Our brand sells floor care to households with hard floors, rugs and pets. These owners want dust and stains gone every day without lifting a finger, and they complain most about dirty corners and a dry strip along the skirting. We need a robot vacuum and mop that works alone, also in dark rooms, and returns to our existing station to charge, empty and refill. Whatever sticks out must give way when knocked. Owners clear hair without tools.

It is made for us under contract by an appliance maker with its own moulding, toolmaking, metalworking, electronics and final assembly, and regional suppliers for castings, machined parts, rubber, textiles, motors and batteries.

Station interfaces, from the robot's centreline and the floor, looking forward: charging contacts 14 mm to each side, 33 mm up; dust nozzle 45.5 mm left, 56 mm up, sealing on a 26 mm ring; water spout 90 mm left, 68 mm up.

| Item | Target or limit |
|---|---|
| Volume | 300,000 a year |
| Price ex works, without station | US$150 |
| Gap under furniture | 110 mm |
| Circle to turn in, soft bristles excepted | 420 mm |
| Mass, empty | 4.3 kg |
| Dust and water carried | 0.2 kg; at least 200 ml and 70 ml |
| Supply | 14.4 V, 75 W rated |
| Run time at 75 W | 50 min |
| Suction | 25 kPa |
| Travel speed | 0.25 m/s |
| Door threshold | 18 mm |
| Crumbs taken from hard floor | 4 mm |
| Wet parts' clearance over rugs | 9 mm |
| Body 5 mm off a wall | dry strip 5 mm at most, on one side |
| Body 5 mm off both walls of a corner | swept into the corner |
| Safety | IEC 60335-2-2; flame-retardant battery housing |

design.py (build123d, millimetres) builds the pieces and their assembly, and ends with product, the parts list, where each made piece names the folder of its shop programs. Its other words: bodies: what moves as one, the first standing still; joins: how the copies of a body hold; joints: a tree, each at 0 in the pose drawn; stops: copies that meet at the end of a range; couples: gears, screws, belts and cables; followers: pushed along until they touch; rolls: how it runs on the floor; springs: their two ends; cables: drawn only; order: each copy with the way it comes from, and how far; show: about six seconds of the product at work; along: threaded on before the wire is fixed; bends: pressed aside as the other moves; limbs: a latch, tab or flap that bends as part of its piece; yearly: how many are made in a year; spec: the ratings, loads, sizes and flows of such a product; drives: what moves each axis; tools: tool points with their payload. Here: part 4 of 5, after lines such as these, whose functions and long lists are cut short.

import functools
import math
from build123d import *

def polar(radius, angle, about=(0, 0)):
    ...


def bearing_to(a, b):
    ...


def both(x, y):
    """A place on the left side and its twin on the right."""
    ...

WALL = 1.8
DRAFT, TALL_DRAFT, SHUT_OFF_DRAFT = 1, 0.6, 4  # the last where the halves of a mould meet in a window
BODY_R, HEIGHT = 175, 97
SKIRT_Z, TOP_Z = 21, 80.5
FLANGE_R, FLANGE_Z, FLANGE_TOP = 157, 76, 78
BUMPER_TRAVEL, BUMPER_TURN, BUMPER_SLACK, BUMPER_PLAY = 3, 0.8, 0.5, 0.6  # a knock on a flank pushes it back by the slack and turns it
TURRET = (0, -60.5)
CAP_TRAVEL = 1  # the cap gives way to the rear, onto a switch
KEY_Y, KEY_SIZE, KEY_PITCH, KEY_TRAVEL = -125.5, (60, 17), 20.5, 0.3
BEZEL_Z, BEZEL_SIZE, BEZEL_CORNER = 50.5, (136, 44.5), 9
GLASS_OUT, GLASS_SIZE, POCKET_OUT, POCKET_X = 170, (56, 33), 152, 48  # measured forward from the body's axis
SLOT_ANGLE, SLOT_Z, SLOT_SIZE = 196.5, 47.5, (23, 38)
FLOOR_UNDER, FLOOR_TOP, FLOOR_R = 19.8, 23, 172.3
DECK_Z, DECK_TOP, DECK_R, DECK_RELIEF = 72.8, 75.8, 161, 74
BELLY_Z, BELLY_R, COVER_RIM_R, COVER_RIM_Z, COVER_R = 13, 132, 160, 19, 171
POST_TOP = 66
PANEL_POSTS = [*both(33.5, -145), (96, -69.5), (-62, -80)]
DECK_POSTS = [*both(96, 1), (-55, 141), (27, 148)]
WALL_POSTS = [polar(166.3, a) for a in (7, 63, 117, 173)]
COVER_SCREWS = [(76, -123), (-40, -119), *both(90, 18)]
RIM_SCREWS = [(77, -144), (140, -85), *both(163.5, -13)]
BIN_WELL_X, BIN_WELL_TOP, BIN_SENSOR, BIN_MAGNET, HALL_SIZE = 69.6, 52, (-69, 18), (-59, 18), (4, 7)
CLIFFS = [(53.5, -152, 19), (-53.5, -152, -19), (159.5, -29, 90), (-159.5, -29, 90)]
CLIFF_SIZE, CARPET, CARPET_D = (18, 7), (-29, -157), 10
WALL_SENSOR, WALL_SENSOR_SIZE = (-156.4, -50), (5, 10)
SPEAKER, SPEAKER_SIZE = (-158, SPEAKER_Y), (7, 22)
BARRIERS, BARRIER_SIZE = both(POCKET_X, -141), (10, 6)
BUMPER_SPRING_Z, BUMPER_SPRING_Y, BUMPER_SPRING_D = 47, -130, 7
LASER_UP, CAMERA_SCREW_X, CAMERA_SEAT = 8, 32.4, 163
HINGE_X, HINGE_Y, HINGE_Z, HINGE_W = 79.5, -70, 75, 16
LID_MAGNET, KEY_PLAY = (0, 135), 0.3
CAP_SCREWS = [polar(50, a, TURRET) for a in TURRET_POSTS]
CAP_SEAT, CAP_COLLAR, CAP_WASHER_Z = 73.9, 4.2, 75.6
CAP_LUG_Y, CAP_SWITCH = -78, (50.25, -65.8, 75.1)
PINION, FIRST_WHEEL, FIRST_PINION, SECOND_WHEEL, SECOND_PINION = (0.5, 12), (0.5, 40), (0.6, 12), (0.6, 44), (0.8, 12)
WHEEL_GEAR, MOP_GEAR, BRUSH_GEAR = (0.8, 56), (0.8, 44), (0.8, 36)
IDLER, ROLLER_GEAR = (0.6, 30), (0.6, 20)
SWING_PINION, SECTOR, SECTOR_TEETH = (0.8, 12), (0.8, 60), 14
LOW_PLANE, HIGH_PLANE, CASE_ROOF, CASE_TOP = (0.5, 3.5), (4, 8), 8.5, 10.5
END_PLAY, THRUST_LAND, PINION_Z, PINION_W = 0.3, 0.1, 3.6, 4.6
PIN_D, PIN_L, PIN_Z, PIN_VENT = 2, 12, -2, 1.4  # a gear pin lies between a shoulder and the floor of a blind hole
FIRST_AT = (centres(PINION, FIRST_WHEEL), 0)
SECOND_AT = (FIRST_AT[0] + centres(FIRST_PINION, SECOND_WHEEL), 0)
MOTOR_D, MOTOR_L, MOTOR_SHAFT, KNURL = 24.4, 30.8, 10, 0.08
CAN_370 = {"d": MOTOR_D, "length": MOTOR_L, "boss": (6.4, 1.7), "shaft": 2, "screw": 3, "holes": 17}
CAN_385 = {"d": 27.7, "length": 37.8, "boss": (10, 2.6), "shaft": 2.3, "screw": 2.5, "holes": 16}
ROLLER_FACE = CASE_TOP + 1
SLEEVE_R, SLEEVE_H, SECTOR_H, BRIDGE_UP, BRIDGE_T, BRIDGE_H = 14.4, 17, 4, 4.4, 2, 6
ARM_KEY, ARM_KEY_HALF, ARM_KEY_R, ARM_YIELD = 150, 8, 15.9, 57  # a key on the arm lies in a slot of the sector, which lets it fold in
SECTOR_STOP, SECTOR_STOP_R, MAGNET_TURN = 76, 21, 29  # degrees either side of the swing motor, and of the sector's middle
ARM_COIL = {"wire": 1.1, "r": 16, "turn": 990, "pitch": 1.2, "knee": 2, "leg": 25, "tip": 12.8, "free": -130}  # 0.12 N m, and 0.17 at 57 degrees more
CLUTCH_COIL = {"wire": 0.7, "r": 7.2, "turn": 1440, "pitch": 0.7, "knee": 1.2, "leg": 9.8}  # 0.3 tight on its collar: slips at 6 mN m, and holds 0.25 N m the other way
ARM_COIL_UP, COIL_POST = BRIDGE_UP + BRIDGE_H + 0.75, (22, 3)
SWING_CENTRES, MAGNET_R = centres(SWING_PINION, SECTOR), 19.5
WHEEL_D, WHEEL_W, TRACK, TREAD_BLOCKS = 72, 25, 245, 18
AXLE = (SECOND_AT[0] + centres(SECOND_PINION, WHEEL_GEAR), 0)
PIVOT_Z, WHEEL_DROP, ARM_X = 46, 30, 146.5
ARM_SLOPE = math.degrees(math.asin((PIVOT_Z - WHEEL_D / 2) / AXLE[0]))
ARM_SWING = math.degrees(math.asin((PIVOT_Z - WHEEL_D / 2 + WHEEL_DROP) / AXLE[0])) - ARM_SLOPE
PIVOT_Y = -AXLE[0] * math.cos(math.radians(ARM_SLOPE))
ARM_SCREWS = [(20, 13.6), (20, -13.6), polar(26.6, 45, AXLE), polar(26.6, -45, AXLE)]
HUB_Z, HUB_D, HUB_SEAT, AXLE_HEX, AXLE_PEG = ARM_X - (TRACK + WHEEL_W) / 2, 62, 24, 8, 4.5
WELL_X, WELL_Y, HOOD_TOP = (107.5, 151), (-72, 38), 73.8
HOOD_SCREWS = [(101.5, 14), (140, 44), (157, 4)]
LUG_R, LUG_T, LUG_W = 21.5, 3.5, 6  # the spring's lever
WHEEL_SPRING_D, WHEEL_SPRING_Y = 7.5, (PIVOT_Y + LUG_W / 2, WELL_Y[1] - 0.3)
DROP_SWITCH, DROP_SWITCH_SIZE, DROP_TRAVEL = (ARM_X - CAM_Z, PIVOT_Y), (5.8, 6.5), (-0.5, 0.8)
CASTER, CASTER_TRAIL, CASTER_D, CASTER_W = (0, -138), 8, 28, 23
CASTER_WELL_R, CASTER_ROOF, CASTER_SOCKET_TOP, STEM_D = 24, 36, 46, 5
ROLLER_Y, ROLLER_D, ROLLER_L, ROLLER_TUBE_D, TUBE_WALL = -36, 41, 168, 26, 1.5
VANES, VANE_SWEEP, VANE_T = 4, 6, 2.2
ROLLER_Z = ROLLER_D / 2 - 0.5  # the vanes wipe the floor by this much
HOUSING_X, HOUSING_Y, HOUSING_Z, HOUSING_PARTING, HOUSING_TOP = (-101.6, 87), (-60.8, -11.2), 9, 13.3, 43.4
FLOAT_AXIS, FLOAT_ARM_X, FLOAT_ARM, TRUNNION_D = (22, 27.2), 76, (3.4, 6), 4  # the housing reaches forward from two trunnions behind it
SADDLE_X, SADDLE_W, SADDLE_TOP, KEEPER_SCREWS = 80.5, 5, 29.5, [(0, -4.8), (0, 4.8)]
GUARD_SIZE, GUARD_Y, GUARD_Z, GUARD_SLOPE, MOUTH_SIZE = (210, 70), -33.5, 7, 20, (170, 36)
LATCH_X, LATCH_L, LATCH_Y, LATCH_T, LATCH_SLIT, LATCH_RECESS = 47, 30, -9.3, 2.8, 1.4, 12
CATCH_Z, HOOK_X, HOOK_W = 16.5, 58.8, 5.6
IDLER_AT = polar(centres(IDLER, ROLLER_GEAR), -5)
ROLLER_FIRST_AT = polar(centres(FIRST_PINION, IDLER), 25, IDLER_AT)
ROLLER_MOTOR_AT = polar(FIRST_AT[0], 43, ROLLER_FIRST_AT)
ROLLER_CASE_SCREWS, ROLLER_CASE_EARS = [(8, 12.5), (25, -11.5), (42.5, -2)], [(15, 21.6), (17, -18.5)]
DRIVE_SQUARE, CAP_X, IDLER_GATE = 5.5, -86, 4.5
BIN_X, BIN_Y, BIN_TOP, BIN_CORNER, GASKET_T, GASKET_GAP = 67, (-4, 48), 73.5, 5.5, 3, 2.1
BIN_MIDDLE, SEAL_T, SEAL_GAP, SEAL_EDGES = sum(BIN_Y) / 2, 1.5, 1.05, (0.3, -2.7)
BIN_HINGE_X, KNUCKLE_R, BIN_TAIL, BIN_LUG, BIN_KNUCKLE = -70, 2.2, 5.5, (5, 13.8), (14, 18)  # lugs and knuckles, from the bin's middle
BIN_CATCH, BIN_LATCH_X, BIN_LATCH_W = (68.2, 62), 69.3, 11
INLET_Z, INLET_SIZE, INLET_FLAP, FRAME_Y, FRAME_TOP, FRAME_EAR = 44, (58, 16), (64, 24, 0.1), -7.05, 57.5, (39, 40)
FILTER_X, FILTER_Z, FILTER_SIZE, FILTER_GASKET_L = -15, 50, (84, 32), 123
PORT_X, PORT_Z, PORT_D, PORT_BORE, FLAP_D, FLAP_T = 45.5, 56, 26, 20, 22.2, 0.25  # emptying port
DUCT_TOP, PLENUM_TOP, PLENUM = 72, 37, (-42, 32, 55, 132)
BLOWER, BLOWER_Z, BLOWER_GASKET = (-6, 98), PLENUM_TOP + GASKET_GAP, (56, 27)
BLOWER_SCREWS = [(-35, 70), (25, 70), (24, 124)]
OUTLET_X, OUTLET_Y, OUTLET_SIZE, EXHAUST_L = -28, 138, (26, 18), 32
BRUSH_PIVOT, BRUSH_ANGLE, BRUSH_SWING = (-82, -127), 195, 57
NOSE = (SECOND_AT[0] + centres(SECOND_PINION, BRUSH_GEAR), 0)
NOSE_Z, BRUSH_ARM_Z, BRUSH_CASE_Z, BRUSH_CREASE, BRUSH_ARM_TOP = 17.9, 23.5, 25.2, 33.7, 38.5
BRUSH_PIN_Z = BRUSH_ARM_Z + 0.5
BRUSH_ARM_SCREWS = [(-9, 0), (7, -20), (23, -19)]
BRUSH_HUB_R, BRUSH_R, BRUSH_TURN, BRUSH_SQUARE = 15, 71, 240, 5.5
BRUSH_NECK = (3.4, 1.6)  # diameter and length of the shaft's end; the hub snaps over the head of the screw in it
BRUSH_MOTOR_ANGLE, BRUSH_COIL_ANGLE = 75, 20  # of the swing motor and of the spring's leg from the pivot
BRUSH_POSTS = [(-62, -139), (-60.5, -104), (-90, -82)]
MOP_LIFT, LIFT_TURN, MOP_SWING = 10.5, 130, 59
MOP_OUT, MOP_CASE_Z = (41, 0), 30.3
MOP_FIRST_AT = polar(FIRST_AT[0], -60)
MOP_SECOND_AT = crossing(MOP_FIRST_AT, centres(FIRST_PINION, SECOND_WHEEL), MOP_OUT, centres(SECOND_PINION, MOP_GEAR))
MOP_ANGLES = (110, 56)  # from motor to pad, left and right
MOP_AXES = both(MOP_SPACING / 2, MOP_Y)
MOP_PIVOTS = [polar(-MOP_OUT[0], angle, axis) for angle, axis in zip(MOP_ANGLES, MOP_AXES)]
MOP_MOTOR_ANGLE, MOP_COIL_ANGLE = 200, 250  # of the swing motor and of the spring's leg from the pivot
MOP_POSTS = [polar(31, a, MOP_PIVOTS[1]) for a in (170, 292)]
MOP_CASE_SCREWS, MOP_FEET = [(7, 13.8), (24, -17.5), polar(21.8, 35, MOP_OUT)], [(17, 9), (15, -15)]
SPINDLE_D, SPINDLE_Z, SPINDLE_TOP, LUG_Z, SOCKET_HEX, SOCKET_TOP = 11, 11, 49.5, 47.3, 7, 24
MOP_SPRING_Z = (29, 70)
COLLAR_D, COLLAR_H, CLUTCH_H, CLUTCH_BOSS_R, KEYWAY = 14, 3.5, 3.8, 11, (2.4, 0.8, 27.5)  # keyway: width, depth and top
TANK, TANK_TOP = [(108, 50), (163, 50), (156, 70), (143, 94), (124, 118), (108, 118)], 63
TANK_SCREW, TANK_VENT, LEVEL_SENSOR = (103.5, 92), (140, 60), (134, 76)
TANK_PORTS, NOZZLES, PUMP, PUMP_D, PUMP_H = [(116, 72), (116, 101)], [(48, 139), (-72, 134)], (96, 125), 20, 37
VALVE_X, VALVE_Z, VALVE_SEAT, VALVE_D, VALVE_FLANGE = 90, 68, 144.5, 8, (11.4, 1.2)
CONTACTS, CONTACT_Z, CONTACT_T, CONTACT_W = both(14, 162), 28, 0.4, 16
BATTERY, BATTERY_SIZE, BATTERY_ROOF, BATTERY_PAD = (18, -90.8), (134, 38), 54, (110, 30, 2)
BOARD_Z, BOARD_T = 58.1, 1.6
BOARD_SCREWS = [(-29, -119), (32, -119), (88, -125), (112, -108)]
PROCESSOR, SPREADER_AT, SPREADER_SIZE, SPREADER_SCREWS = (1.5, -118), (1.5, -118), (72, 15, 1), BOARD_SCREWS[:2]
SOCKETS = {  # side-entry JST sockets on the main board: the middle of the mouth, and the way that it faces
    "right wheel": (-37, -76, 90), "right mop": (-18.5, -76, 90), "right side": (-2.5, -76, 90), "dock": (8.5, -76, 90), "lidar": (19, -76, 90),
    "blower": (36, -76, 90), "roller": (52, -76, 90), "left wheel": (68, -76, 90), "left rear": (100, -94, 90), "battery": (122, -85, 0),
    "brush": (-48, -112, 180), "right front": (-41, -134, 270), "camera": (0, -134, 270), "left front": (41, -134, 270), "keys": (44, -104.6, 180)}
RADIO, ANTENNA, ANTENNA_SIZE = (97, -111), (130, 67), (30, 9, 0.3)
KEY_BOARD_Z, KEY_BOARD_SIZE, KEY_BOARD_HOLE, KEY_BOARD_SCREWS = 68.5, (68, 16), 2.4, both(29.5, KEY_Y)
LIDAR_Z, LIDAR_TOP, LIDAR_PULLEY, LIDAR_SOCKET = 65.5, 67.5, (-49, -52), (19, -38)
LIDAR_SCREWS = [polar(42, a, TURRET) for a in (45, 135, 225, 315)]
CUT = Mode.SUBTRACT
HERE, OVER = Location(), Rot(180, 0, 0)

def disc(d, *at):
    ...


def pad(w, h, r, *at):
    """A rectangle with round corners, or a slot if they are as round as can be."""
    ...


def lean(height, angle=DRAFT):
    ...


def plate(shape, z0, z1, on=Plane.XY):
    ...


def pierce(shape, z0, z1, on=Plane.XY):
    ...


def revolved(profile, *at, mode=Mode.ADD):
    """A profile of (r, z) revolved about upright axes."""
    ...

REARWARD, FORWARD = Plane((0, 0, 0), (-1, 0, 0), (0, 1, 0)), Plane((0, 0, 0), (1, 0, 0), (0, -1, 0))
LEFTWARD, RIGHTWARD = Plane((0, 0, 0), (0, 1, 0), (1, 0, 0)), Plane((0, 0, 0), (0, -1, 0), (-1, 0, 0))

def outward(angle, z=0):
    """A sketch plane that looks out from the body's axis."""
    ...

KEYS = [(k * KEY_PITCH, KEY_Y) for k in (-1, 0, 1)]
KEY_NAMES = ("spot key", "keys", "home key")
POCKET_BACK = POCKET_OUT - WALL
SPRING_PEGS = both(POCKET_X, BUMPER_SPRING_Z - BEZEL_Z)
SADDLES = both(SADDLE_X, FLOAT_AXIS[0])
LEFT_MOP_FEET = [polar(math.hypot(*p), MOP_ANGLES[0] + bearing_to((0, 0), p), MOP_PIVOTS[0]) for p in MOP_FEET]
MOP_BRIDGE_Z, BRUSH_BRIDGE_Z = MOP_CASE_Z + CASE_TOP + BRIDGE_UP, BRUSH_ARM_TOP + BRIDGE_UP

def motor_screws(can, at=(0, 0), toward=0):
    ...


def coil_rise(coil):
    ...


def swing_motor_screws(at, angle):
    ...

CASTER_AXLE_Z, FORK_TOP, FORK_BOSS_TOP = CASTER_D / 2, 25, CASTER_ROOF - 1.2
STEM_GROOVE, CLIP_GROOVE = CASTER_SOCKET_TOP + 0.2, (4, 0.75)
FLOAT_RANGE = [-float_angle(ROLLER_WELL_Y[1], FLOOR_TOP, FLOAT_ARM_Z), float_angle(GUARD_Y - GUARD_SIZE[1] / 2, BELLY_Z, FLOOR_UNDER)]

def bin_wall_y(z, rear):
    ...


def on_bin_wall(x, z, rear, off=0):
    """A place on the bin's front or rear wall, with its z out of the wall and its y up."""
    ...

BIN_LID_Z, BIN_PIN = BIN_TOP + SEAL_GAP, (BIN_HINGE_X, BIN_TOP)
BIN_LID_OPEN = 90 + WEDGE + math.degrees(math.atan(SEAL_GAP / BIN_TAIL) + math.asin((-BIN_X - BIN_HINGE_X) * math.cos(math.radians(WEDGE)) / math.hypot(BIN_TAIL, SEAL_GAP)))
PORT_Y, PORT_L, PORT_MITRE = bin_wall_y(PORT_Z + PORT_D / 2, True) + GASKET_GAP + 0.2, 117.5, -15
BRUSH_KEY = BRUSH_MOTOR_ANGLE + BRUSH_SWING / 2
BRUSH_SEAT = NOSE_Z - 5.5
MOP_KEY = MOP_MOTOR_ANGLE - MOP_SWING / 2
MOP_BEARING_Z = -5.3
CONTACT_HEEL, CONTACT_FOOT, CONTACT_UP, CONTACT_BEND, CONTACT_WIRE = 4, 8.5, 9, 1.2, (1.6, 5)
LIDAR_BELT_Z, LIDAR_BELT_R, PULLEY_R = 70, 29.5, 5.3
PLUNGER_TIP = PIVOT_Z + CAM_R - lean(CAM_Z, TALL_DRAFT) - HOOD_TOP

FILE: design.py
def make_key_switch():
    with BuildPart() as switch:
        plate(pad(6, 6, 0.3), 0, 3.5)
        revolved([(0, 2 - KEY_TRAVEL), (2.3, 2 - KEY_TRAVEL), (2.3, 2.8), (1.8, 2.8), (1.8, 3.5), (0, 3.5)], mode=CUT)
    return switch.part


def make_key_plunger():
    with BuildPart() as plunger:
        revolved([(0, 2), (2.25, 2), (2.25, 2.8), (1.75, 2.8), (1.75, 4.5), (0, 4.5)])
    return plunger.part


def make_processor():
    with BuildPart() as chip:
        plate(pad(14, 14, 0), 0, 1.4)
    return chip.part


PUMP_PORTS = [(-90, 34), (160, 9), (200, 15)]  # direction and height of the inlet and the two outlets


def make_pump():
    with BuildPart() as pump:
        plate(disc(PUMP_D), 0, PUMP_H)
        plate(pad(0.5, 2, 0, *both(5, 0)), PUMP_H, PUMP_H + 1.5)
        for angle, z in PUMP_PORTS:
            plate(disc(3) - disc(1.6), PUMP_D / 2 - 1, PUMP_D / 2 + 4, outward(angle, z))
    return pump.part


def make_elbow(down=3):
    """A hose elbow whose barb points along +x."""
    with BuildPart() as elbow:
        revolved([(0, -down), (2, -down), (2, 0), (2.8, 0), (2.8, 5.5), (0, 5.5)])
        plate(disc(3, (0, 3)), 0, 7, LEFTWARD)
        pierce(disc(1.8), -down, 3.8)
        pierce(disc(1.5, (0, 3)), 0, 7, LEFTWARD)
    return elbow.part


def make_inlet_valve():
    """z runs inward from the back of its flange."""
    (flange, thick), r = VALVE_FLANGE, VALVE_D / 2
    with BuildPart() as valve:
        revolved([(2.8, -thick), (flange / 2, -thick), (flange / 2, 0), (r, 0), (r, 6), (1.5, 6), (1.5, 10), (0.8, 10), (0.8, 3), (2, 2)])
    return valve.part


def make_level_sensor():
    with BuildPart() as sensor:
        plate(pad(14, 10, 1), 0, 3)
    return sensor.part


def make_antenna():
    with BuildPart() as antenna:
        plate(pad(*ANTENNA_SIZE[:2], 1), 0, ANTENNA_SIZE[2])
    return antenna.part


# ======== Putting it together: where each copy stands, what it moves with, and the order of the work
PLACES, BODIES = {}, {"frame": []}
JOINS, JOINTS, COUPLES, FOLLOWERS, STOPS, SPRINGS, DRIVES, LIMBS, BENDS = ([] for _ in range(9))
UP, DOWN, FRONT, REAR, LEFT, RIGHT = (0, 0, 1), (0, 0, -1), (0, -1, 0), (0, 1, 0), (1, 0, 0), (-1, 0, 0)


def place(piece, at=HERE, body="frame"):
    PLACES.setdefault(piece, []).append(at)
    copy = f"{piece}-{len(PLACES[piece])}"
    BODIES.setdefault(body, []).append(copy)
    return copy


def places(piece, points, z, at=HERE, body="frame", turn=HERE):
    return [place(piece, at * Pos(*p, z) * turn, body) for p in points]


def point(at, *p):
    return [round(v, 3) for v in (at * Pos(*p)).position]


def way(at, direction):
    return [round(v, 5) for v in (at * Pos(*direction)).position - at.position]


def put(copies, source=UP, travel=90):
    return {"put": [copies] if isinstance(copies, str) else copies, "from": source, "travel": travel}


def group(name, *steps):
    return {"group": name, "steps": list(steps)}


def join(how, host, *copies):
    JOINS.extend([copy, host, how] for copy in copies)


def hinge(name, on, at, **more):
    """A joint about the z axis of a place; the body that it moves has its name."""
    JOINTS.append({"name": name, "type": "hinge", "on": on, "moves": name, "at": point(at, 0, 0, 0), "axis": way(at, UP), **more})


def bearing(size, at, fixed, turning, housing, shaft):
    rings = [place(f"Bearing {size} outer ring", at, fixed), place(f"Bearing {size} inner ring", at, turning)]
    join("press", housing, rings[0])
    join("press", shaft, rings[1])
    return rings


def meshing(turn, gear, at, mate, mate_at):
    """The turn of a mate whose gaps face the teeth of a gear."""
    line = bearing_to(at, mate_at)
    return line + 180 - 180 / mate[1] - (turn - line) * gear[1] / mate[1]

def gear_train(joint, on, at, case, output, stages, motor, seat=(CASE_ROOF, CASE_TOP), turn=0, pin_z=PIN_Z):
    """Places a motor and the gears up to the output (copy, gear, centre), and couples them to its joint.
    stages, from the output back: (piece, centre, the teeth that drive on, the teeth that are driven).
    seat: the heights of the two faces of the wall that the motor is screwed to."""
    (driven, gear, centre), drive, gears = output, joint, []
    for piece, spot, small, large in stages:
        body, turn = f"{joint} {piece.lower()}", meshing(turn, gear, centre, small, spot)
        copy = place(piece, at * Location((*spot, 0 if large else PINION_Z), turn), body)
        hinge(body, on, at * Pos(*spot, HIGH_PLANE[0]))
        COUPLES.append({"follows": body, "drive": drive, "ratio": -gear[1] / small[1], "between": [copy, driven]})
        driven, gear, centre, drive = copy, large, spot, body
        gears.append(copy)
    seat_at = at * Location((*centre, seat[1]), bearing_to(centre, stages[-2][1]))
    unit = [place(f"{motor} motor", seat_at, on), place(f"{motor} rotor", seat_at, drive)]
    screw, can = ("Roller motor screw", CAN_385) if motor == "Roller" else ("Motor screw", CAN_370)
    screws = places(screw, motor_screws(can), seat[0] - seat[1], seat_at, on, OVER)  # with thread locker; longer ones would reach the armature
    pins = places("Gear pin", [s[1] for s in stages[:-1]], pin_z, at, on)
    join("press", unit[1], gears[-1])
    join("press", case, *pins)
    up, down = way(at, UP), way(at, DOWN)
    return {"unit": unit, "gears": gears, "pins": pins, "motor": [put(unit, up), put(screws, down), put(gears[-1], down)]}


def three_stages(first, second):
    return [("Second gear", second, SECOND_PINION, SECOND_WHEEL), ("First gear", first, FIRST_PINION, FIRST_WHEEL), ("Pinion", (0, 0), PINION, None)]


def wheel_module(side, hand):
    arm, wheel = f"{hand} suspension", f"{hand} wheel"
    at = Location(Plane((side * ARM_X, PIVOT_Y, PIVOT_Z), (0, *polar(1, -ARM_SLOPE)), (-side, 0, 0)))
    axle, inboard, outboard = at * Pos(*AXLE), way(at, UP), way(at, DOWN)
    case, cover, hood = place(f"Wheel arm {hand}", at, arm), place("Wheel gear cover", at, arm), place(f"Wheel hood {hand}")
    gear, hub, tyre = (place(piece, axle, wheel) for piece in ("Wheel gear", "Wheel hub", "Tyre"))
    train = gear_train(wheel, arm, at, case, (gear, WHEEL_GEAR, AXLE), three_stages(FIRST_AT, SECOND_AT), "Wheel")
    rings = bearing("6800", axle * Pos(0, 0, CASE_ROOF), arm, wheel, case, gear)
    spring_x, spring_z = side * (ARM_X - LUG_T / 2), PIVOT_Z + LUG_R
    spring = place("Wheel spring", Location((spring_x, WHEEL_SPRING_Y[0], spring_z), (-90, 0, 0)))
    drop, switch_at = f"{hand} drop switch", Pos(side * DROP_SWITCH[0], DROP_SWITCH[1], HOOD_TOP)
    switch, plunger = place("Drop switch", switch_at), place("Drop plunger", switch_at, drop)
    join("press", hub, tyre)
    join("glue", hood, switch)  # set against the cam, then fixed
    hinge(arm, "frame", Location((side * TRACK / 2, PIVOT_Y, PIVOT_Z), (0, -90, 0)), range=[0, ARM_SWING], holds_by="load", lifted=True)
    hinge(wheel, arm, axle * Pos(0, 0, HUB_Z + WHEEL_W / 2))
    JOINTS.append({"name": drop, "type": "slide", "on": "frame", "moves": drop, "at": point(switch_at, 0, 0, -9), "axis": DOWN, "range": DROP_TRAVEL})
    FOLLOWERS.append({"joint": drop, "between": [plunger, case], "toward": 1})
    STOPS.extend({"joint": drop, "at": end, "between": [plunger, switch]} for end in DROP_TRAVEL)
    STOPS.extend([{"joint": arm, "at": 0, "between": [case, hood]}, {"joint": arm, "at": ARM_SWING, "between": [case, CHASSIS]}])
    SPRINGS.append({"copy": spring, "from": [arm, [spring_x, WHEEL_SPRING_Y[0], spring_z]], "to": ["frame", [spring_x, WHEEL_SPRING_Y[1], spring_z]]})
    DRIVES.append({"joint": wheel, "by": train["unit"], "rated": 0.2, "peak": 0.45, "speed": 480})  # 57 : 1
    return [group(wheel, put(case), put(rings, outboard), *train["motor"], put(train["pins"], outboard), put(gear, outboard),
                  put(train["gears"][1], outboard), put(train["gears"][0], outboard), put(cover, outboard),
                  put(places("Small screw", ARM_SCREWS, -WALL, at, arm, OVER), outboard),
                  group(f"{hand} tyre", put(hub), put(tyre, outboard)), put(f"@{hand} tyre", inboard),
                  put(place("Screw", axle * Pos(0, 0, HUB_SEAT + 2), wheel), inboard)),
            put(f"@{wheel}"), group(f"{hand} hood", put(hood), put([switch, plunger], DOWN)), put(f"@{hand} hood"),
            put(places("Screw", [(side * x, y) for x, y in HOOD_SCREWS], PIVOT_Z + 2)), put(spring)]


def swing_drive(joint, arm, name, sleeve, pivot, top, swing, motor_angle, key_angle, coil_angle, posts, screw):
    """Sector, bridge, gearmotor, sensor and spring of a swinging arm whose top is at `top`.
    The spring holds the arm out against the sector, which draws it in; a knock folds it in, and it springs out again."""
    spot, body = polar(SWING_CENTRES, motor_angle, pivot), f"{joint} pinion"
    under, turn = top + BRIDGE_UP, meshing(key_angle + 180 / SECTOR[1], SECTOR, pivot, SWING_PINION, spot)
    sector = place("Swing sector", Location((*pivot, top), key_angle), joint)
    magnets = places("Sensor magnet", [polar(MAGNET_R, key_angle + way * MAGNET_TURN, pivot) for way in (1, -1)], top + 1.2, body=joint)  # one for each end, opposite poles up
    bridge, pinion = place(name, Pos(0, 0, under)), place("Swing pinion", Location((*spot, top), turn), body)
    unit = [place("Swing motor", Location((*spot, under + BRIDGE_T), motor_angle)), place("Swing motor shaft", Location((*spot, under + BRIDGE_T), turn), body)]
    sensor = place("Hall sensor", Location((*polar(MAGNET_R + 0.5, motor_angle, pivot), under), motor_angle))
    coil_at = Location((*pivot, top + ARM_COIL_UP), coil_angle)
    spring, knee = place("Arm spring", coil_at), ARM_COIL["knee"]
    join("glue", sector, *magnets)
    join("press", unit[1], pinion)
    join("glue", bridge, sensor)
    join("snap", bridge, spring)
    hinge(joint, "frame", Pos(*pivot, top), range=swing)
    hinge(arm, joint, Pos(*pivot, top), range=[-ARM_YIELD, 0], **({"after": {joint: swing[1]}} if swing[1] else {}))
    hinge(body, "frame", Pos(*spot, top))
    STOPS.extend({"joint": arm, "at": end, "between": [sleeve, sector]} for end in (-ARM_YIELD, 0))
    SPRINGS.append({"copy": spring, "from": ["frame", point(coil_at, ARM_COIL["leg"], knee, 0)],
                    "to": [arm, point(coil_at * Rot(0, 0, -ARM_COIL["turn"]), ARM_COIL["tip"], -knee, coil_rise(ARM_COIL))]})
    COUPLES.append({"follows": body, "drive": joint, "ratio": -SECTOR[1] / SWING_PINION[1], "between": [pinion, sector]})
    DRIVES.append({"joint": joint, "by": unit, "rated": 0.3, "peak": 0.45, "speed": 60})  # 298 : 1 and 5 : 1
    return [put(sector), put(magnets),
            group(name, put(bridge), put(unit), put(places("Gearmotor screw", swing_motor_screws(spot, motor_angle), under, turn=OVER), DOWN), put(pinion, DOWN), put(sensor)),
            put(f"@{name}"), put(places(screw, posts, under + BRIDGE_T)), put(spring)]


def brush_module():
    arm, spin = "brush arm", "side brush"
    at = Location((*BRUSH_PIVOT, 0), BRUSH_ANGLE)
    inside, axis = at * Pos(0, 0, BRUSH_CASE_Z), at * Location((*NOSE, 0), BRUSH_TURN - BRUSH_ANGLE)
    tray, tub, cap = place("Brush tray"), place("Brush arm", at, arm), place("Brush arm cap", at, arm)
    gear, hub = place("Brush gear", axis * Pos(0, 0, BRUSH_CASE_Z), spin), place("Brush hub", axis, spin)
    tufts = [place("Bristles", axis * Rot(0, 0, turn), spin) for turn in (0, 120, 240)]
    face = BRUSH_ARM_TOP - BRUSH_CASE_Z
    train = gear_train(spin, arm, inside, tub, (gear, BRUSH_GEAR, NOSE), three_stages(FIRST_AT, SECOND_AT), "Spin",
                       (face - 2, face), BRUSH_TURN - BRUSH_ANGLE, BRUSH_PIN_Z - BRUSH_CASE_Z)
    rings = bearing("688", axis * Pos(0, 0, NOSE_Z + 1.7), arm, spin, tub, gear)
    join("overmould", hub, *tufts)
    swing = swing_drive("brush swing", arm, "Brush bridge", cap, BRUSH_PIVOT, BRUSH_ARM_TOP, [-BRUSH_SWING, 0], BRUSH_MOTOR_ANGLE, BRUSH_KEY, BRUSH_COIL_ANGLE, BRUSH_POSTS, "Small screw")
    hinge(spin, arm, axis * Pos(0, 0, NOSE_Z))
    DRIVES.append({"joint": spin, "by": train["unit"], "rated": 0.03, "peak": 0.2, "speed": 1200})  # 36.7 : 1
    fit = [put(tray), put(places("Small screw", BRUSH_POSTS[1:], SKIRT_Z, turn=OVER), DOWN),
           group(arm, put(tub), put(rings), put(train["pins"]), put(train["gears"][0]), put(train["gears"][1]), put(gear),
                 group("brush motor", put(cap), *train["motor"]), put("@brush motor"),
                 put(places("Small screw", BRUSH_ARM_SCREWS, BRUSH_ARM_Z + 2, at, arm, OVER), DOWN)),
           put(f"@{arm}"), *swing]
    button = place("Small screw", axis * Pos(0, 0, BRUSH_SEAT - BRUSH_NECK[1]) * OVER, spin)
    join("snap", button, hub)  # pulled off by hand
    last = [put(button, DOWN), group(spin, put(tufts), put(hub)), put(f"@{spin}", DOWN)]
    return fit, last


def mop_module(k, hand):
    carrier, spin, lift, twist = ("frame", "mop arm")[k], f"{hand} mop", f"{hand} mop lift", 1 - 2 * k
    at = Location((*MOP_PIVOTS[k], MOP_CASE_Z), MOP_ANGLES[k])
    out, axis = at * Pos(*MOP_OUT), Location((*MOP_AXES[k], 0), MOP_ANGLES[k])
    case, base, gear = place("Mop gear case", at, carrier), place("Mop gear base", at, carrier), place(f"Mop gear {hand}", out, spin)
    train = gear_train(spin, carrier, at, case, (gear, MOP_GEAR, MOP_OUT), three_stages(MOP_FIRST_AT, MOP_SECOND_AT), "Spin")
    upper, lower = (bearing("6802", out * Pos(0, 0, z), carrier, spin, housing, gear) for z, housing in ((CASE_ROOF, case), (MOP_BEARING_Z, base)))
    drum, pocket, wire = f"{hand} mop collar", out * Pos(0, 0, MOP_BEARING_Z - CLUTCH_H), CLUTCH_COIL["wire"]
    flipped = Pos(0, 0, coil_rise(CLUTCH_COIL)) * OVER if k else HERE  # turned over, the same spring locks the other way
    clutch = place("Clutch spring", pocket * Pos(0, 0, wire / 2 + 0.02) * flipped * Rot(0, 0, -math.degrees(CLUTCH_COIL["knee"] / (CLUTCH_COIL["leg"] - 0.5))), carrier)
    collar = place("Clutch collar", pocket, drum)
    spindle = place("Mop spindle", axis * Location(Plane((0, 0, 0), UP, REAR)), lift)
    magnet, pin = place("Holder magnet", axis * Pos(0, 0, SOCKET_TOP), lift), place("Holder pin", axis * Pos(0, 0, SOCKET_TOP - 6), lift)
    holder, tape, cloth = (place(piece, axis, lift) for piece in ("Pad holder", "Hook tape", "Mop pad"))
    spring = place("Mop spring", axis * Pos(0, 0, MOP_SPRING_Z[0]), carrier)
    join("glue", spindle, magnet)
    join("press", holder, pin)
    join("glue", holder, tape)
    join("sew", tape, cloth)  # hook and loop, which peels off by hand
    join("magnet", magnet, pin)
    hinge(spin, carrier, out)
    # The lug can also ride up its low stop, or sink by MOP_FLOAT, as the pad follows the floor; the joint is one helix
    JOINTS.append({"name": lift, "type": "screw", "on": spin, "moves": lift, "at": point(axis, 0, 0, LUG_Z), "axis": UP,
                   "pitch": twist * MOP_LIFT * 360 / LIFT_TURN, "range": sorted((0, twist * LIFT_TURN))})
    hinge(drum, spin, pocket)
    FOLLOWERS.append({"joint": drum, "between": [collar, spindle], "pushed": True})
    SPRINGS.append({"copy": spring, "from": [lift, point(axis, 0, 0, MOP_SPRING_Z[0])], "to": [carrier, point(axis, 0, 0, MOP_SPRING_Z[1])]})
    STOPS.extend({"joint": lift, "at": end, "between": [spindle, gear]} for end in (0, twist * LIFT_TURN))
    DRIVES.append({"joint": spin, "by": train["unit"], "rated": 0.18, "peak": 0.35, "speed": 1070})  # 44.8 : 1; in reverse it lifts the pad, until its current rises at the upper stop
    fit = [group(spin, put(case), put(upper, DOWN), *train["motor"], put(train["pins"], DOWN), put(spring, DOWN),
                 group(lift, put(gear), put(spindle), put(magnet, DOWN)), put(f"@{lift}", DOWN),
                 put(train["gears"][1], DOWN), put(train["gears"][0], DOWN),
                 group(f"{hand} mop base", put(base), put(clutch), put(collar), put(lower)), put(f"@{hand} mop base", DOWN),
                 put(places("Small screw", MOP_CASE_SCREWS, -WALL, at, carrier, OVER), DOWN)),
           put(f"@{spin}")]
    if k:
        fit += swing_drive("mop swing", carrier, "Mop bridge", case, MOP_PIVOTS[k], MOP_CASE_Z + CASE_TOP, [0, MOP_SWING], MOP_MOTOR_ANGLE, MOP_KEY, MOP_COIL_ANGLE, MOP_POSTS, "Screw")
    else:
        fit.append(put(places("Small screw", LEFT_MOP_FEET, SKIRT_Z + 0.4, turn=OVER), DOWN))
    return fit, [group(f"{hand} pad", put(holder), put(pin), put(tape, DOWN), put(cloth, DOWN)), put(f"@{hand} pad", DOWN)]


def roller_module():
    head, at = "roller float", Location(Plane((HOUSING_X[1] + CASE_TOP, ROLLER_Y, ROLLER_Z), UP, RIGHT))
    along = lambda x, toward: Location(Plane((x, ROLLER_Y, ROLLER_Z), (0, toward[0], 0), toward))
    housing, case, cover = place("Roller housing", body=head), place("Roller gear case", at, head), place("Roller gear cover", at, head)
    gear = place("Roller gear", at, "roller")
    stages = [("Idler", IDLER_AT, IDLER, IDLER), ("First gear", ROLLER_FIRST_AT, FIRST_PINION, FIRST_WHEEL), ("Roller pinion", ROLLER_MOTOR_AT, PINION, None)]
    hinge(head, "frame", Location((0, *FLOAT_AXIS), (0, -90, 0)), range=FLOAT_RANGE, holds_by="load", lifted=True)
    train = gear_train("roller", head, at, case, (gear, ROLLER_GEAR, (0, 0)), stages, "Roller", (CASE_ROOF, ROLLER_FACE))
    rings = bearing("688", at * Pos(0, 0, CASE_ROOF), head, "roller", case, gear)
    tube, vanes = (place(piece, Location((0, ROLLER_Y, ROLLER_Z), (180 / VANES, 0, 0)), "roller") for piece in ("Roller tube", "Roller vanes"))
    drive, idle = place("Roller drive plug", along(ROLLER_L / 2, RIGHT), "roller"), place("Roller idle plug", along(-ROLLER_L / 2, LEFT), "roller")
    pin, cap = place("Roller pin", along(-ROLLER_L / 2 - 6, LEFT), "roller"), place("Roller end cap", along(CAP_X, RIGHT), head)
    end = bearing("683", along(CAP_X, RIGHT), head, "roller", cap, pin)
    bellows, frame = place("Inlet bellows", Location(REARWARD)), place("Inlet frame", Location(REARWARD))
    gasket = place("Inlet gasket", on_bin_wall(0, INLET_Z, False, GASKET_GAP - GASKET_T))
    guard, lip, scraper = (place(piece, body=head) for piece in ("Roller guard", "Guard lip", "Guard scraper"))
    join("overmould", tube, vanes)
    join("glue", tube, drive, idle)
    join("press", idle, pin)
    join("press", frame, bellows)
    join("glue", frame, gasket)
    join("snap", guard, lip)
    join("press", guard, scraper)
    join("snap", housing, guard)
    hinge("roller", head, at)
    BENDS.append([bellows, housing])
    STOPS.extend({"joint": head, "at": end, "between": [copy, CHASSIS]} for end, copy in zip(FLOAT_RANGE, (housing, guard)))
    for side, hand in ((1, "left"), (-1, "right")):
        xs = sorted((side * (LATCH_X - LATCH_L / 2 - 0.5), side * (LATCH_X + LATCH_L / 2 + 0.5)))
        LIMBS.append({"name": f"{hand} guard latch", "of": guard, "box": [[xs[0], LATCH_Y - 0.5, GUARD_Z - 1], [xs[1], GUARD_Y + GUARD_SIZE[1] / 2 + 1, CATCH_Z + 3]],
                      "at": [side * (LATCH_X - LATCH_L / 2 + 2), LATCH_Y + LATCH_T / 2, GUARD_Z + 3], "axis": [0, 0, -side], "range": [0, 2.5]})
    DRIVES.append({"joint": "roller", "by": train["unit"], "rated": 0.05, "peak": 0.12, "speed": 7200})  # 5.6 : 1
    fit = [group("roller drive", put(case), put(rings, LEFT), *train["motor"], put(train["pins"], LEFT), put(gear, LEFT), put(train["gears"][1], LEFT),
                 put(train["gears"][0], LEFT), put(cover, LEFT), put(places("Small screw", ROLLER_CASE_SCREWS, -WALL, at, head, OVER), LEFT)),
           group("inlet", put(frame), put(gasket, REAR), put(bellows, FRONT)),
           group("roller housing", put(housing), put("@roller drive", LEFT), put(places("Small screw", ROLLER_CASE_EARS, CASE_ROOF, at, head, OVER), LEFT), put("@inlet", REAR)),
           put("@roller housing"), put(places("Pivot keeper", SADDLES, SADDLE_TOP)),
           put([screw for saddle in SADDLES for screw in places("Small screw", KEEPER_SCREWS, SADDLE_TOP + WALL, Pos(*saddle))])]
    last = [group("roller", put(tube), put(vanes, LEFT, 180), put(drive, LEFT), put(idle, RIGHT), put(pin, RIGHT),
                  group("end cap", put(cap), put(end, LEFT)), put("@end cap", RIGHT)),
            {"put": ["@roller"], "path": [[-7.5, 0, 0], [0, 0, -60]]},
            group("guard", put(guard), put([lip, scraper], DOWN)), put("@guard", DOWN)]
    return fit, last


def caster_module():
    at, axle = Pos(*CASTER), Location((CASTER[0], CASTER[1] - CASTER_TRAIL, CASTER_AXLE_Z), (0, 90, 0))
    fork, stem = place("Caster fork", at, "caster"), place("Caster stem", at, "caster")
    roller, pin = place("Caster roller", axle, "caster roller"), place("Caster pin", axle * Pos(0, 0, -15), "caster")
    clip = place("E-clip", at * Pos(0, 0, STEM_GROOVE), "caster")
    join("press", fork, stem, pin)
    join("snap", stem, clip)
    hinge("caster", "frame", at * Pos(0, 0, CASTER_ROOF))
    hinge("caster roller", "caster", axle)
    return [group("caster", put(fork), put(stem), put(roller, DOWN), put(pin, LEFT)), put("@caster", DOWN), put(clip, RIGHT, 12)]


def sensors():
    cliffs = [place("Cliff sensor", Location((x, y, SKIRT_Z), turn)) for x, y, turn in CLIFFS]
    others = [place("Carpet sensor", Pos(*CARPET, SKIRT_Z - 2)), place("Wall sensor", Pos(*WALL_SENSOR, FLOOR_TOP)), place("Speaker", Pos(*SPEAKER, FLOOR_TOP)),
              place("Hall sensor", Pos(*BIN_SENSOR, FLOOR_TOP)), *places("Light barrier", BARRIERS, FLOOR_TOP)]
    join("glue", CHASSIS, *cliffs, *others)
    return [put(cliffs + others), put(places("Charging contact", CONTACTS, CONTACT_Z)), put(places("Small screw", CONTACTS, CONTACT_Z + CONTACT_T))]


ELBOWS = [Location((*NOZZLES[0], FLOOR_TOP + 3), -10), Location((*NOZZLES[1], FLOOR_TOP + 3), -5),
          Location((*TANK_PORTS[1], TANK_TOP + 2), 180), Location((*TANK_PORTS[0], TANK_TOP + 2), 135)]
VALVE_AT = Location((VALVE_X, VALVE_SEAT, VALVE_Z), (90, 0, 0))


def water():
    tank, lid, pump = place("Water tank"), place("Tank lid"), place("Pump", Pos(*PUMP, FLOOR_TOP))
    *nozzles, filler = (place("Hose elbow", at) for at in ELBOWS[:3])
    pickup = place("Dip elbow", ELBOWS[3])
    join("weld", tank, lid)
    vent, level = place("Vent membrane", Pos(*TANK_VENT, TANK_TOP + 2)), place("Level sensor", Pos(*LEVEL_SENSOR, TANK_TOP + 2))
    join("glue", lid, filler, pickup, vent, level)
    join("glue", CHASSIS, pump, *nozzles)  # with hot melt; a peg of the deck keeps the pump down
    return [put([pump, *nozzles]), group("tank", put(tank), put(lid), put([filler, pickup, vent, level])), put("@tank"), put(places("Screw", [TANK_SCREW], TANK_TOP + 2))]


def air_path():
    duct, at = place("Filter duct"), Pos(*BLOWER, BLOWER_Z)
    seal, mat = place("Filter gasket", on_bin_wall(0, FILTER_Z, True, GASKET_GAP) * Rot(0, 180, 0)), place("Blower gasket", Pos(*BLOWER, PLENUM_TOP))
    tube = place("Emptying tube", Location(REARWARD) * Pos(-PORT_X, PORT_Z, PORT_Y))
    unit = [place("Blower", at), place("Impeller", at, "blower")]
    exhaust = place("Exhaust duct", Location(REARWARD) * Pos(-OUTLET_X, BLOWER_Z + 1 + OUTLET_SIZE[1] / 2, OUTLET_Y))
    join("glue", duct, seal, mat, tube)
    join("glue", CHASSIS, duct)  # a bead of sealant along its foot and round the blower's pillars
    join("press", unit[0], exhaust)
    hinge("blower", "frame", at)
    DRIVES.append({"joint": "blower", "by": unit, "rated": 0.008, "peak": 0.015, "speed": 360000})
    return [group("duct", put(duct), put(tube, REAR, 130), put(seal, FRONT), put(mat)), put("@duct"),
            group("blower", put(unit), put(exhaust, REAR)), put("@blower"), put(places("Screw", BLOWER_SCREWS, BLOWER_Z + 2))]


def dust_bin():
    tub, lid, seal = place("Dust bin", body="bin"), place("Bin lid", body="bin lid"), place("Bin seal", Pos(0, BIN_MIDDLE, BIN_LID_Z - SEAL_T), "bin lid")
    hepa = place("Filter", Location((FILTER_X, bin_wall_y(FILTER_Z, True), FILTER_Z), (90, 0, 0)), "bin")
    flap, riser = place("Port flap", on_bin_wall(PORT_X, PORT_Z, True), "bin"), place("Port riser", on_bin_wall(PORT_X, PORT_Z, True, -WALL) * Rot(0, 180, 0), "bin")
    inlet_at = on_bin_wall(0, INLET_Z, False, -WALL) * Pos(0, 1.5, 0)
    inlet = place("Inlet flap", inlet_at, "bin")
    magnet = place("Sensor magnet", Pos(*BIN_MAGNET, FLOOR_TOP + WALL), "bin")
    pins = [place("Hinge pin", Location((BIN_HINGE_X, BIN_MIDDLE + way * BIN_KNUCKLE[1], BIN_TOP), (way * 90, 0, 0)), "bin") for way in (1, -1)]
    join("weld", tub, riser)
    join("press", tub, hepa)
    join("glue", tub, *pins)  # pressed in, they would craze the PC
    join("glue", tub, magnet, inlet)  # the flap along its top edge
    join("glue", tub, flap)  # along its top edge only; the rest bends open when the station sucks
    join("glue", lid, seal)
    JOINTS.append({"name": "bin", "type": "slide", "on": "frame", "moves": "bin", "at": [0, BIN_MIDDLE, FLOOR_TOP], "axis": UP,
                   "range": [0, 65], "comes_out": True, "holds_by": "hand", "after": {"lid": 90}})
    hinge("bin lid", "bin", Location((BIN_HINGE_X, BIN_MIDDLE, BIN_TOP), (90, 0, 0)), range=[0, BIN_LID_OPEN], holds_by=["bin latch", tub], after={"lid": 90, "bin": 65, "bin latch": 5})
    (w, h, _), root = INLET_FLAP, INLET_SIZE[1] / 2
    LIMBS.extend([{"name": "bin latch", "of": lid, "box": [[BIN_X, BIN_MIDDLE - BIN_LATCH_W, BIN_CATCH[1] - 8], [BIN_LATCH_X + 2, BIN_MIDDLE + BIN_LATCH_W, BIN_LID_Z - 0.5]],
                   "at": [BIN_LATCH_X + 0.8, BIN_MIDDLE, BIN_LID_Z - 0.5], "axis": FRONT, "range": [0, 5]},
                  {"name": "inlet flap", "of": inlet, "box": [[-w, -h, -1], [w, root, 1]], "at": point(inlet_at, 0, root, 0), "axis": LEFT, "range": [0, 60]}])
    STOPS.extend([{"joint": "bin", "at": 0, "between": [tub, CHASSIS]}, {"joint": "bin lid", "at": 0, "between": [seal, tub]}, {"joint": "bin lid", "at": BIN_LID_OPEN, "between": [lid, tub]}])
    return [group("bin lid", put(lid), put(seal, DOWN)),
            group("bin", put(tub), put([magnet, riser, inlet]), put(hepa, REAR), put(flap, REAR), put("@bin lid"), put(pins[0], REAR), put(pins[1], FRONT)), put("@bin")]


ANTENNA_AT = Location((ANTENNA[0], WELL_Y[0] - WALL + lean(ANTENNA[1] - PIVOT_Z, TALL_DRAFT), ANTENNA[1]), (90 - TALL_DRAFT, 0, 0))


def main_board():
    top = BOARD_Z + BOARD_T
    board, chip, mat = place("Main board", Pos(0, 0, BOARD_Z)), place("Processor", Pos(*PROCESSOR, top)), place("Thermal pad", Pos(*PROCESSOR, top + 1.4))
    spacers, spreader = places("Spacer", SPREADER_SCREWS, top), place("Heat spreader", Pos(0, 0, top + 2.2))
    antenna = place("Antenna", ANTENNA_AT)
    join("solder", board, chip)
    join("glue", "Wheel hood left-1", antenna)
    join("glue", chip, mat)
    return [put(antenna, FRONT, 10), group("board", put(board), put(chip)), put("@board"), put([mat, *spacers]), put(spreader),
            put(places("Long screw", SPREADER_SCREWS, top + 3.2) + places("Screw", BOARD_SCREWS[2:], top))]


def deck_module():
    deck, cap, board = place("Deck"), place("Turret cap", body="turret cap"), place("Key board", Pos(0, 0, KEY_BOARD_Z))
    lidar = [place("Lidar base"), place("Lidar head", Location((*TURRET, 0), -20), "lidar"), place("Lidar pulley", Pos(*LIDAR_PULLEY), "lidar pulley")]
    belt = place("Lidar belt")
    switches = places("Key switch", KEYS, KEY_BOARD_Z + BOARD_T)
    plungers = [place("Key plunger", Pos(*at, KEY_BOARD_Z + BOARD_T), key) for at, key in zip(KEYS, KEY_NAMES)]
    bump_at, out = Location(Plane(CAP_SWITCH, UP, REAR)), CAP_SWITCH[1] + PLUNGER_TIP - CAP_LUG_Y
    bump, travel = [place("Turret switch", bump_at), place("Turret plunger", Pos(0, -out) * bump_at, "turret switch")], [end - out for end in DROP_TRAVEL]
    join("solder", board, *switches)
    join("glue", deck, bump[0])
    # The switch's own spring brings the cap back
    JOINTS.append({"name": "turret cap", "type": "slide", "on": "frame", "moves": "turret cap", "at": [*TURRET, DECK_TOP], "axis": REAR, "range": [0, CAP_TRAVEL], "holds_by": "load"})
    JOINTS.append({"name": "turret switch", "type": "slide", "on": "frame", "moves": "turret switch", "at": point(bump_at, 0, 0, -9), "axis": FRONT, "range": travel})
    FOLLOWERS.append({"joint": "turret switch", "between": [bump[1], cap], "toward": 1})
    STOPS.extend({"joint": "turret switch", "at": end, "between": bump[::-1]} for end in travel)
    STOPS.extend({"joint": "turret cap", "at": end, "between": [cap, deck]} for end in (0, CAP_TRAVEL))
    hinge("lidar", "frame", Pos(*TURRET, LIDAR_BELT_Z))
    hinge("lidar pulley", "frame", Pos(*LIDAR_PULLEY, LIDAR_BELT_Z))
    COUPLES.append({"follows": "lidar pulley", "drive": "lidar", "between": [lidar[2], lidar[1]], "belt": belt})
    DRIVES.append({"joint": "lidar", "by": [lidar[0], lidar[2]], "rated": 0.003, "peak": 0.01, "speed": 1800})
    return [group("lidar", put(lidar), {"put": [belt], "in_place": "wound"}), group("keys", put(board), *[put(list(pair)) for pair in zip(switches, plungers)]),
            group("deck", put(deck), put("@lidar", DOWN), put(places("Small screw", LIDAR_SCREWS, LIDAR_Z, turn=OVER), DOWN),
                  put("@keys", DOWN), put(places("Small screw", KEY_BOARD_SCREWS, KEY_BOARD_Z, turn=OVER), DOWN),
                  put(bump), put(cap), put(places("Washer", CAP_SCREWS, CAP_WASHER_Z)), put(places("Small screw", CAP_SCREWS, CAP_WASHER_Z + 0.5))),
            put("@deck"), put(places("Screw", DECK_POSTS, POST_TOP - 2, turn=OVER), DOWN)]


def rear_wall():
    wall, valve = place("Rear wall"), place("Inlet valve", VALVE_AT)
    join("glue", wall, valve)
    # The filler hose is drawn out through the hole and pushed on the valve, which then goes in
    return [put(wall, REAR), put(places("Screw", WALL_POSTS, POST_TOP - 2, turn=OVER), DOWN), put(valve, REAR)]


BEZEL_AT = Location((0, 0, BEZEL_Z), (90, 0, 0))


def bumper_module():
    shell, trim = place("Bumper", body="bumper"), place("Notch trim", body="bumper")
    lens = place("Wall lens", Location(outward(SLOT_ANGLE, SLOT_Z)) * Pos(0, 0, BODY_R - 1.6), "bumper")
    bezel, glass, camera = (place(piece, BEZEL_AT, "bumper") for piece in ("Bezel", "Sensor glass", "Camera"))
    lasers = places("Line laser", both(POCKET_X, LASER_UP), POCKET_BACK - 10, BEZEL_AT, "bumper")
    springs = [place("Bumper spring", Location((x, BUMPER_SPRING_Y, BUMPER_SPRING_Z), (90, 0, 0)), "bumper") for x, _ in SPRING_PEGS]
    join("weld", shell, trim, bezel)
    join("glue", shell, lens)
    join("glue", bezel, glass, *lasers)
    join("press", bezel, *springs)
    JOINTS.append({"name": "bumper", "type": "turn-slide", "on": "frame", "moves": "bumper", "at": [0, PANEL_POSTS[0][1], FLANGE_Z], "axis": REAR, "about": UP,
                   "range": {"slide": [0, BUMPER_TRAVEL], "turn": [-BUMPER_TURN, BUMPER_TURN]}, "after": {"bumper.slide": BUMPER_SLACK}})
    STOPS.extend({"joint": "bumper.slide", "at": at, "between": [shell, "Front panel-1"]} for at in (0, BUMPER_TRAVEL))
    SPRINGS.extend({"copy": copy, "from": ["frame", [x, BUMPER_SPRING_Y, BUMPER_SPRING_Z]], "to": ["bumper", [x, -POCKET_BACK, BUMPER_SPRING_Z]]} for copy, (x, _) in zip(springs, SPRING_PEGS))
    # The camera's flex and the lasers' leads go into the board before the deck, and into their units while the bumper is held ahead
    return [
        group("bezel", put(bezel), put(glass, REAR), put(camera, REAR), put(lasers, REAR), put(springs, REAR),
              put(places("Small screw", both(CAMERA_SCREW_X, 0), CAMERA_SEAT - 1.2, BEZEL_AT, "bumper", OVER), REAR)),
        group("bumper", put(shell), put(trim, DOWN), put(lens, [*polar(1, SLOT_ANGLE), 0]), put("@bezel", REAR)),
        {"put": ["@bumper"], "path": [[0, -26, 0], [0, 0, 90]]}]

def top_panels():
    lid, panel, bar = place("Lid", body="lid"), place("Front panel"), place("Key bar", body="keys")
    necks = [place("Lid hinge", Location(LEFTWARD) * Pos(y, HINGE_Z, x), "lid") for x, y in both(HINGE_X, HINGE_Y)]
    lower, upper = place("Lid magnet", Pos(*LID_MAGNET, DECK_TOP - 3)), place("Lid magnet", Pos(*LID_MAGNET, DECK_TOP + 0.2), "lid")
    join("weld", lid, *necks)
    join("glue", "Deck-1", lower)
    join("glue", lid, upper)
    # The magnets hold the lid shut, and with it the bin; open, it leans on its stop
    hinge("lid", "frame", Location((0, HINGE_Y, HINGE_Z), (0, 90, 0)), range=[0, 90], holds_by="hand")
    STOPS.extend({"joint": "lid", "at": at, "between": [copy, "Deck-1"]} for at, copy in ((0, lid), (90, necks[0])))
    # The bar bends between its keys, and passes 1 N to the next switch, which trips at 2.5 N; it is drawn to move with the middle one
    for k, (key, at) in enumerate(zip(KEY_NAMES, KEYS), 1):
        unit = [f"Key switch-{k}", f"Key plunger-{k}"]
        JOINTS.append({"name": key, "type": "slide", "on": "frame", "moves": key, "at": [*at, TOP_Z], "axis": DOWN, "range": [0, KEY_TRAVEL], "holds_by": unit})
        STOPS.extend({"joint": key, "at": end, "between": unit[::-1]} for end in (0, KEY_TRAVEL))
    BENDS.extend([bar, f"Key plunger-{k}"] for k in (1, 3))
    return [put(lower), group("lid", put(lid), put([*necks, upper], DOWN)), put("@lid"), put(bar), put(panel), put(places("Long screw", PANEL_POSTS, POST_TOP - 2, turn=OVER), DOWN)]


def underside():
    pack, mat = place("Battery", Pos(*BATTERY, BELLY_Z + WALL)), place("Battery pad", Pos(*BATTERY, BATTERY_ROOF - BATTERY_PAD[2]))
    join("glue", CHASSIS, mat)
    return [put(mat, DOWN), put(pack, DOWN), put(place("Bottom cover"), DOWN),
            put(places("Screw", COVER_SCREWS, SKIRT_Z - WALL, turn=OVER) + places("Small screw", RIM_SCREWS, COVER_RIM_Z, turn=OVER), DOWN)]


CHASSIS = place("Chassis")
(brush_drive, side_brush), (roller_drive, roller), bumper = brush_module(), roller_module(), bumper_module()
(left_mop, left_pad), (right_mop, right_pad) = mop_module(0, "left"), mop_module(1, "right")
ORDER = [put(CHASSIS), *sensors(), *caster_module(), *roller_drive, *wheel_module(1, "left"), *wheel_module(-1, "right"), *brush_drive, *left_mop, *right_mop,
         *water(), *air_path(), *main_board(), *deck_module(), *rear_wall(), *bumper, *dust_bin(), *top_panels(), *underside(),
         *roller, *side_brush, *left_pad, *right_pad]


# ======== Cables and hoses
CABLES = []
PLUG_Z, BEND = BOARD_Z + BOARD_T + 2.3, 3.2  # height of a plug's leads; bend radius in diameters
RED, BLUE, YELLOW, GREEN, DARK, HOSE = "#c02020 rubber", "#2a55b0 rubber", "#d8b020 rubber", "#2f8a45 rubber", "black rubber", "#dfe6e8 rubber"
TERMINALS = {"Spin motor": (9.7, 0, MOTOR_L + 0.9), "Roller motor": (11.3, 0, CAN_385["length"] + 1.1), "Swing motor": (0, 4, 24.7), "Pump": (5.5, 0, 38)}


def cable(d, finish, *corners, start="frame", end="frame"):
    """Straight runs between corners, each corner rounded."""
    corners = [Vector(p) for p in corners]
    runs = [(b - a).normalized() for a, b in zip(corners, corners[1:])]
    nodes = [(start, corners[0], runs[0])]
    for corner, before, after in zip(corners[1:], runs, runs[1:]):
        back = BEND * d * math.tan(math.radians(before.get_angle(after)) / 2)
        nodes += [("frame", corner - before * back, before), ("frame", corner + after * back, after)]
    nodes.append((end, corners[-1], runs[-1]))
    CABLES.append({"d": d, "finish": finish, "through": [[body, [round(v, 2) for v in at], [round(v, 3) for v in run]] for body, at, run in nodes]})


def pair(d, finish, *corners, motor=None, **bodies):
    """A lead and its black return side by side; on a motor the return goes to the far terminal. Signal cores are left out"""
    corners = [Vector(p) for p in corners]
    runs = [(b - a).normalized() for a, b in zip(corners, corners[1:])]
    sides = [runs[0].cross(Vector(UP)).normalized()]
    for before, after in zip(runs, runs[1:]):
        sides.append(sides[-1].rotate(Axis((0, 0, 0), before.cross(after)), before.get_angle(after)))
    shifts = [(a + b) / (1 + a.dot(b)) * d / 2 for a, b in zip(sides[:1] + sides, sides + sides[-1:])]
    cable(d, finish, *[c + s for c, s in zip(corners, shifts)], **bodies)
    back_way = [c - s for c, s in zip(corners, shifts)]
    if motor:
        piece, number = motor.split("-")
        at, (x, y, z) = PLACES[piece][int(number) - 1], TERMINALS[piece]
        back_way[-1] = max((point(at, side * x, side * y, z) for side in (1, -1)), key=lambda p: math.dist(p, corners[-1]))
    cable(d, DARK, *back_way, **bodies)


def plug(socket, aside=0, out=6):
    """Where a lead leaves its socket."""
    x, y, facing = SOCKETS[socket]
    mouth = polar(aside, facing - 90, (x, y))
    return (*mouth, PLUG_Z), (*polar(out, facing, mouth), PLUG_Z)


def under_lidar(socket, aside, y, x, z=PLUG_Z):
    """Rearward under the lidar, across to the right at y, and as far as the lane at x."""
    mouth, ahead = plug(socket, aside)
    return mouth, *([ahead] if z != PLUG_Z else []), (mouth[0], y, z), (x, y, z)


def left_lane(aside, z):
    """Between the roller's gearbox and the left wheel well."""
    return *plug("left rear", aside, 3), (103.4, -78, z)


def drive_cables():
    encoder_x, encoder_z, motor_top = WELL_X[0] - 3.6, PIVOT_Z + 9, MOP_CASE_Z + CASE_TOP + MOTOR_L + 0.9
    brush_hall, mop_hall = polar(MAGNET_R + 0.5, BRUSH_MOTOR_ANGLE, BRUSH_PIVOT), polar(MAGNET_R + 0.5, MOP_MOTOR_ANGLE, MOP_PIVOTS[1])
    pair(1.8, RED, (BATTERY[0] + BATTERY_SIZE[0] / 2 - 6, BATTERY[1], 44), (100, BATTERY[1], 44), (132, -85, 44), *[plug("battery", out=out)[1] for out in (10, -6)])
    pair(1.5, RED, *plug("right wheel", out=8), (-62, -68, 57), (-84, -62, 51), (-92, PIVOT_Y, encoder_z), (-encoder_x, PIVOT_Y, encoder_z), end="right suspension")
    pair(1.5, RED, *plug("left wheel", out=4), (68, -59, 54), (88, -59, 54), (encoder_x, PIVOT_Y, encoder_z), end="left suspension")
    for side, hand in ((1, "left"), (-1, "right")):
        y = DROP_SWITCH[1] + 2
        pair(0.7, YELLOW, (side * (DROP_SWITCH[0] - DROP_SWITCH_SIZE[0] / 2), y, 70.8), (side * 101.8, y, 70.8), (side * 101.8, y - 3, 62),
              (side * (encoder_x - 0.4), PIVOT_Y - 5, encoder_z - 1), end=f"{hand} suspension")
    pair(1.3, RED, *plug("roller", out=10), (40, -52, 56), (40, -23, 56), point(PLACES["Roller motor"][0], *TERMINALS["Roller motor"]), motor="Roller motor-1", end="roller float")
    pair(1, RED, *plug("brush", -5), (-62, -118.5, 70.2), (-72.8, -124.5, 70.2), motor="Spin motor-1", end="brush arm")
    pair(0.8, BLUE, *plug("brush", 5), (-62, -96, 69.6), (-70.6, -100.1, 69.6), motor="Swing motor-1")
    pair(0.8, YELLOW, *plug("brush", -0.5, 12), (-66, -111, 58), (*brush_hall, 58), (*brush_hall, BRUSH_BRIDGE_Z + 5))
    pair(1, RED, *under_lidar("right mop", 4, -28, -82.7), (-82.7, 18, PLUG_Z), (-78, 36, 68), (-77, 50, motor_top), (-82.7, 61.4, motor_top), motor="Spin motor-3", end="mop arm")
    pair(0.8, YELLOW, *under_lidar("right mop", 0, -30.5, -86), (-86, 32, PLUG_Z), (-104, 46, 62), (*mop_hall, 62), (*mop_hall, MOP_BRIDGE_Z + 5))
    pair(0.8, BLUE, *under_lidar("right mop", -4, -33, -88.5), (-88.5, 30, PLUG_Z), (-98, 44, 66), (-110, 45, 71.9), (-117.4, 49.6, 71.9), motor="Swing motor-2")
    pair(1, RED, *left_lane(-2, 68), (103.4, 14, 68), (77.1, 30, 70), (77.1, 43, motor_top), (77.1, 50.4, motor_top), motor="Spin motor-2")
    pair(0.9, BLUE, *left_lane(2, 65.5), (103.4, 30, 65.5), (99, 50, 62), (99, 66, 58), (86, 84, 58), (86, 108, 61), (91, 124, 61), motor="Pump-1")
    pair(1.8, RED, *under_lidar("blower", 0, -19.5, -74.5, 61.5), (-74.5, 40, 61.5), (-72, 76, 66), (-40, 76, 68.4), (-26, 86, 68.4), (-11, 86, 68.4))
    x, y = LIDAR_SOCKET  # a loop lets the deck be held 100 mm up while it is plugged in
    pair(1.3, RED, *plug("lidar", out=8), (x, -62, 53), (-28, -62, 53), (-28, -52, 53), (x, -52, 53), (x, -46, PLUG_Z + 1), (x, y - 2.5, PLUG_Z + 1))
    for (x, y), finish, k in zip(CONTACTS, (RED, DARK), (1, -1)):
        lane, z = -46.4 + k, 34.5 + k
        cable(1.4, finish, *under_lidar("dock", k, -24 + k, -78.5 + k), (-78.5 + k, 34, 56), (-71 + k, 52, 55), (-71 + k, 71 - k, 55), (lane, 71 - k, 55),
              (lane, 152, 55), (lane, 152, z), (-30, y, z), (x + CONTACT_WIRE[1], y, z), (x + CONTACT_WIRE[1], y, CONTACT_Z))
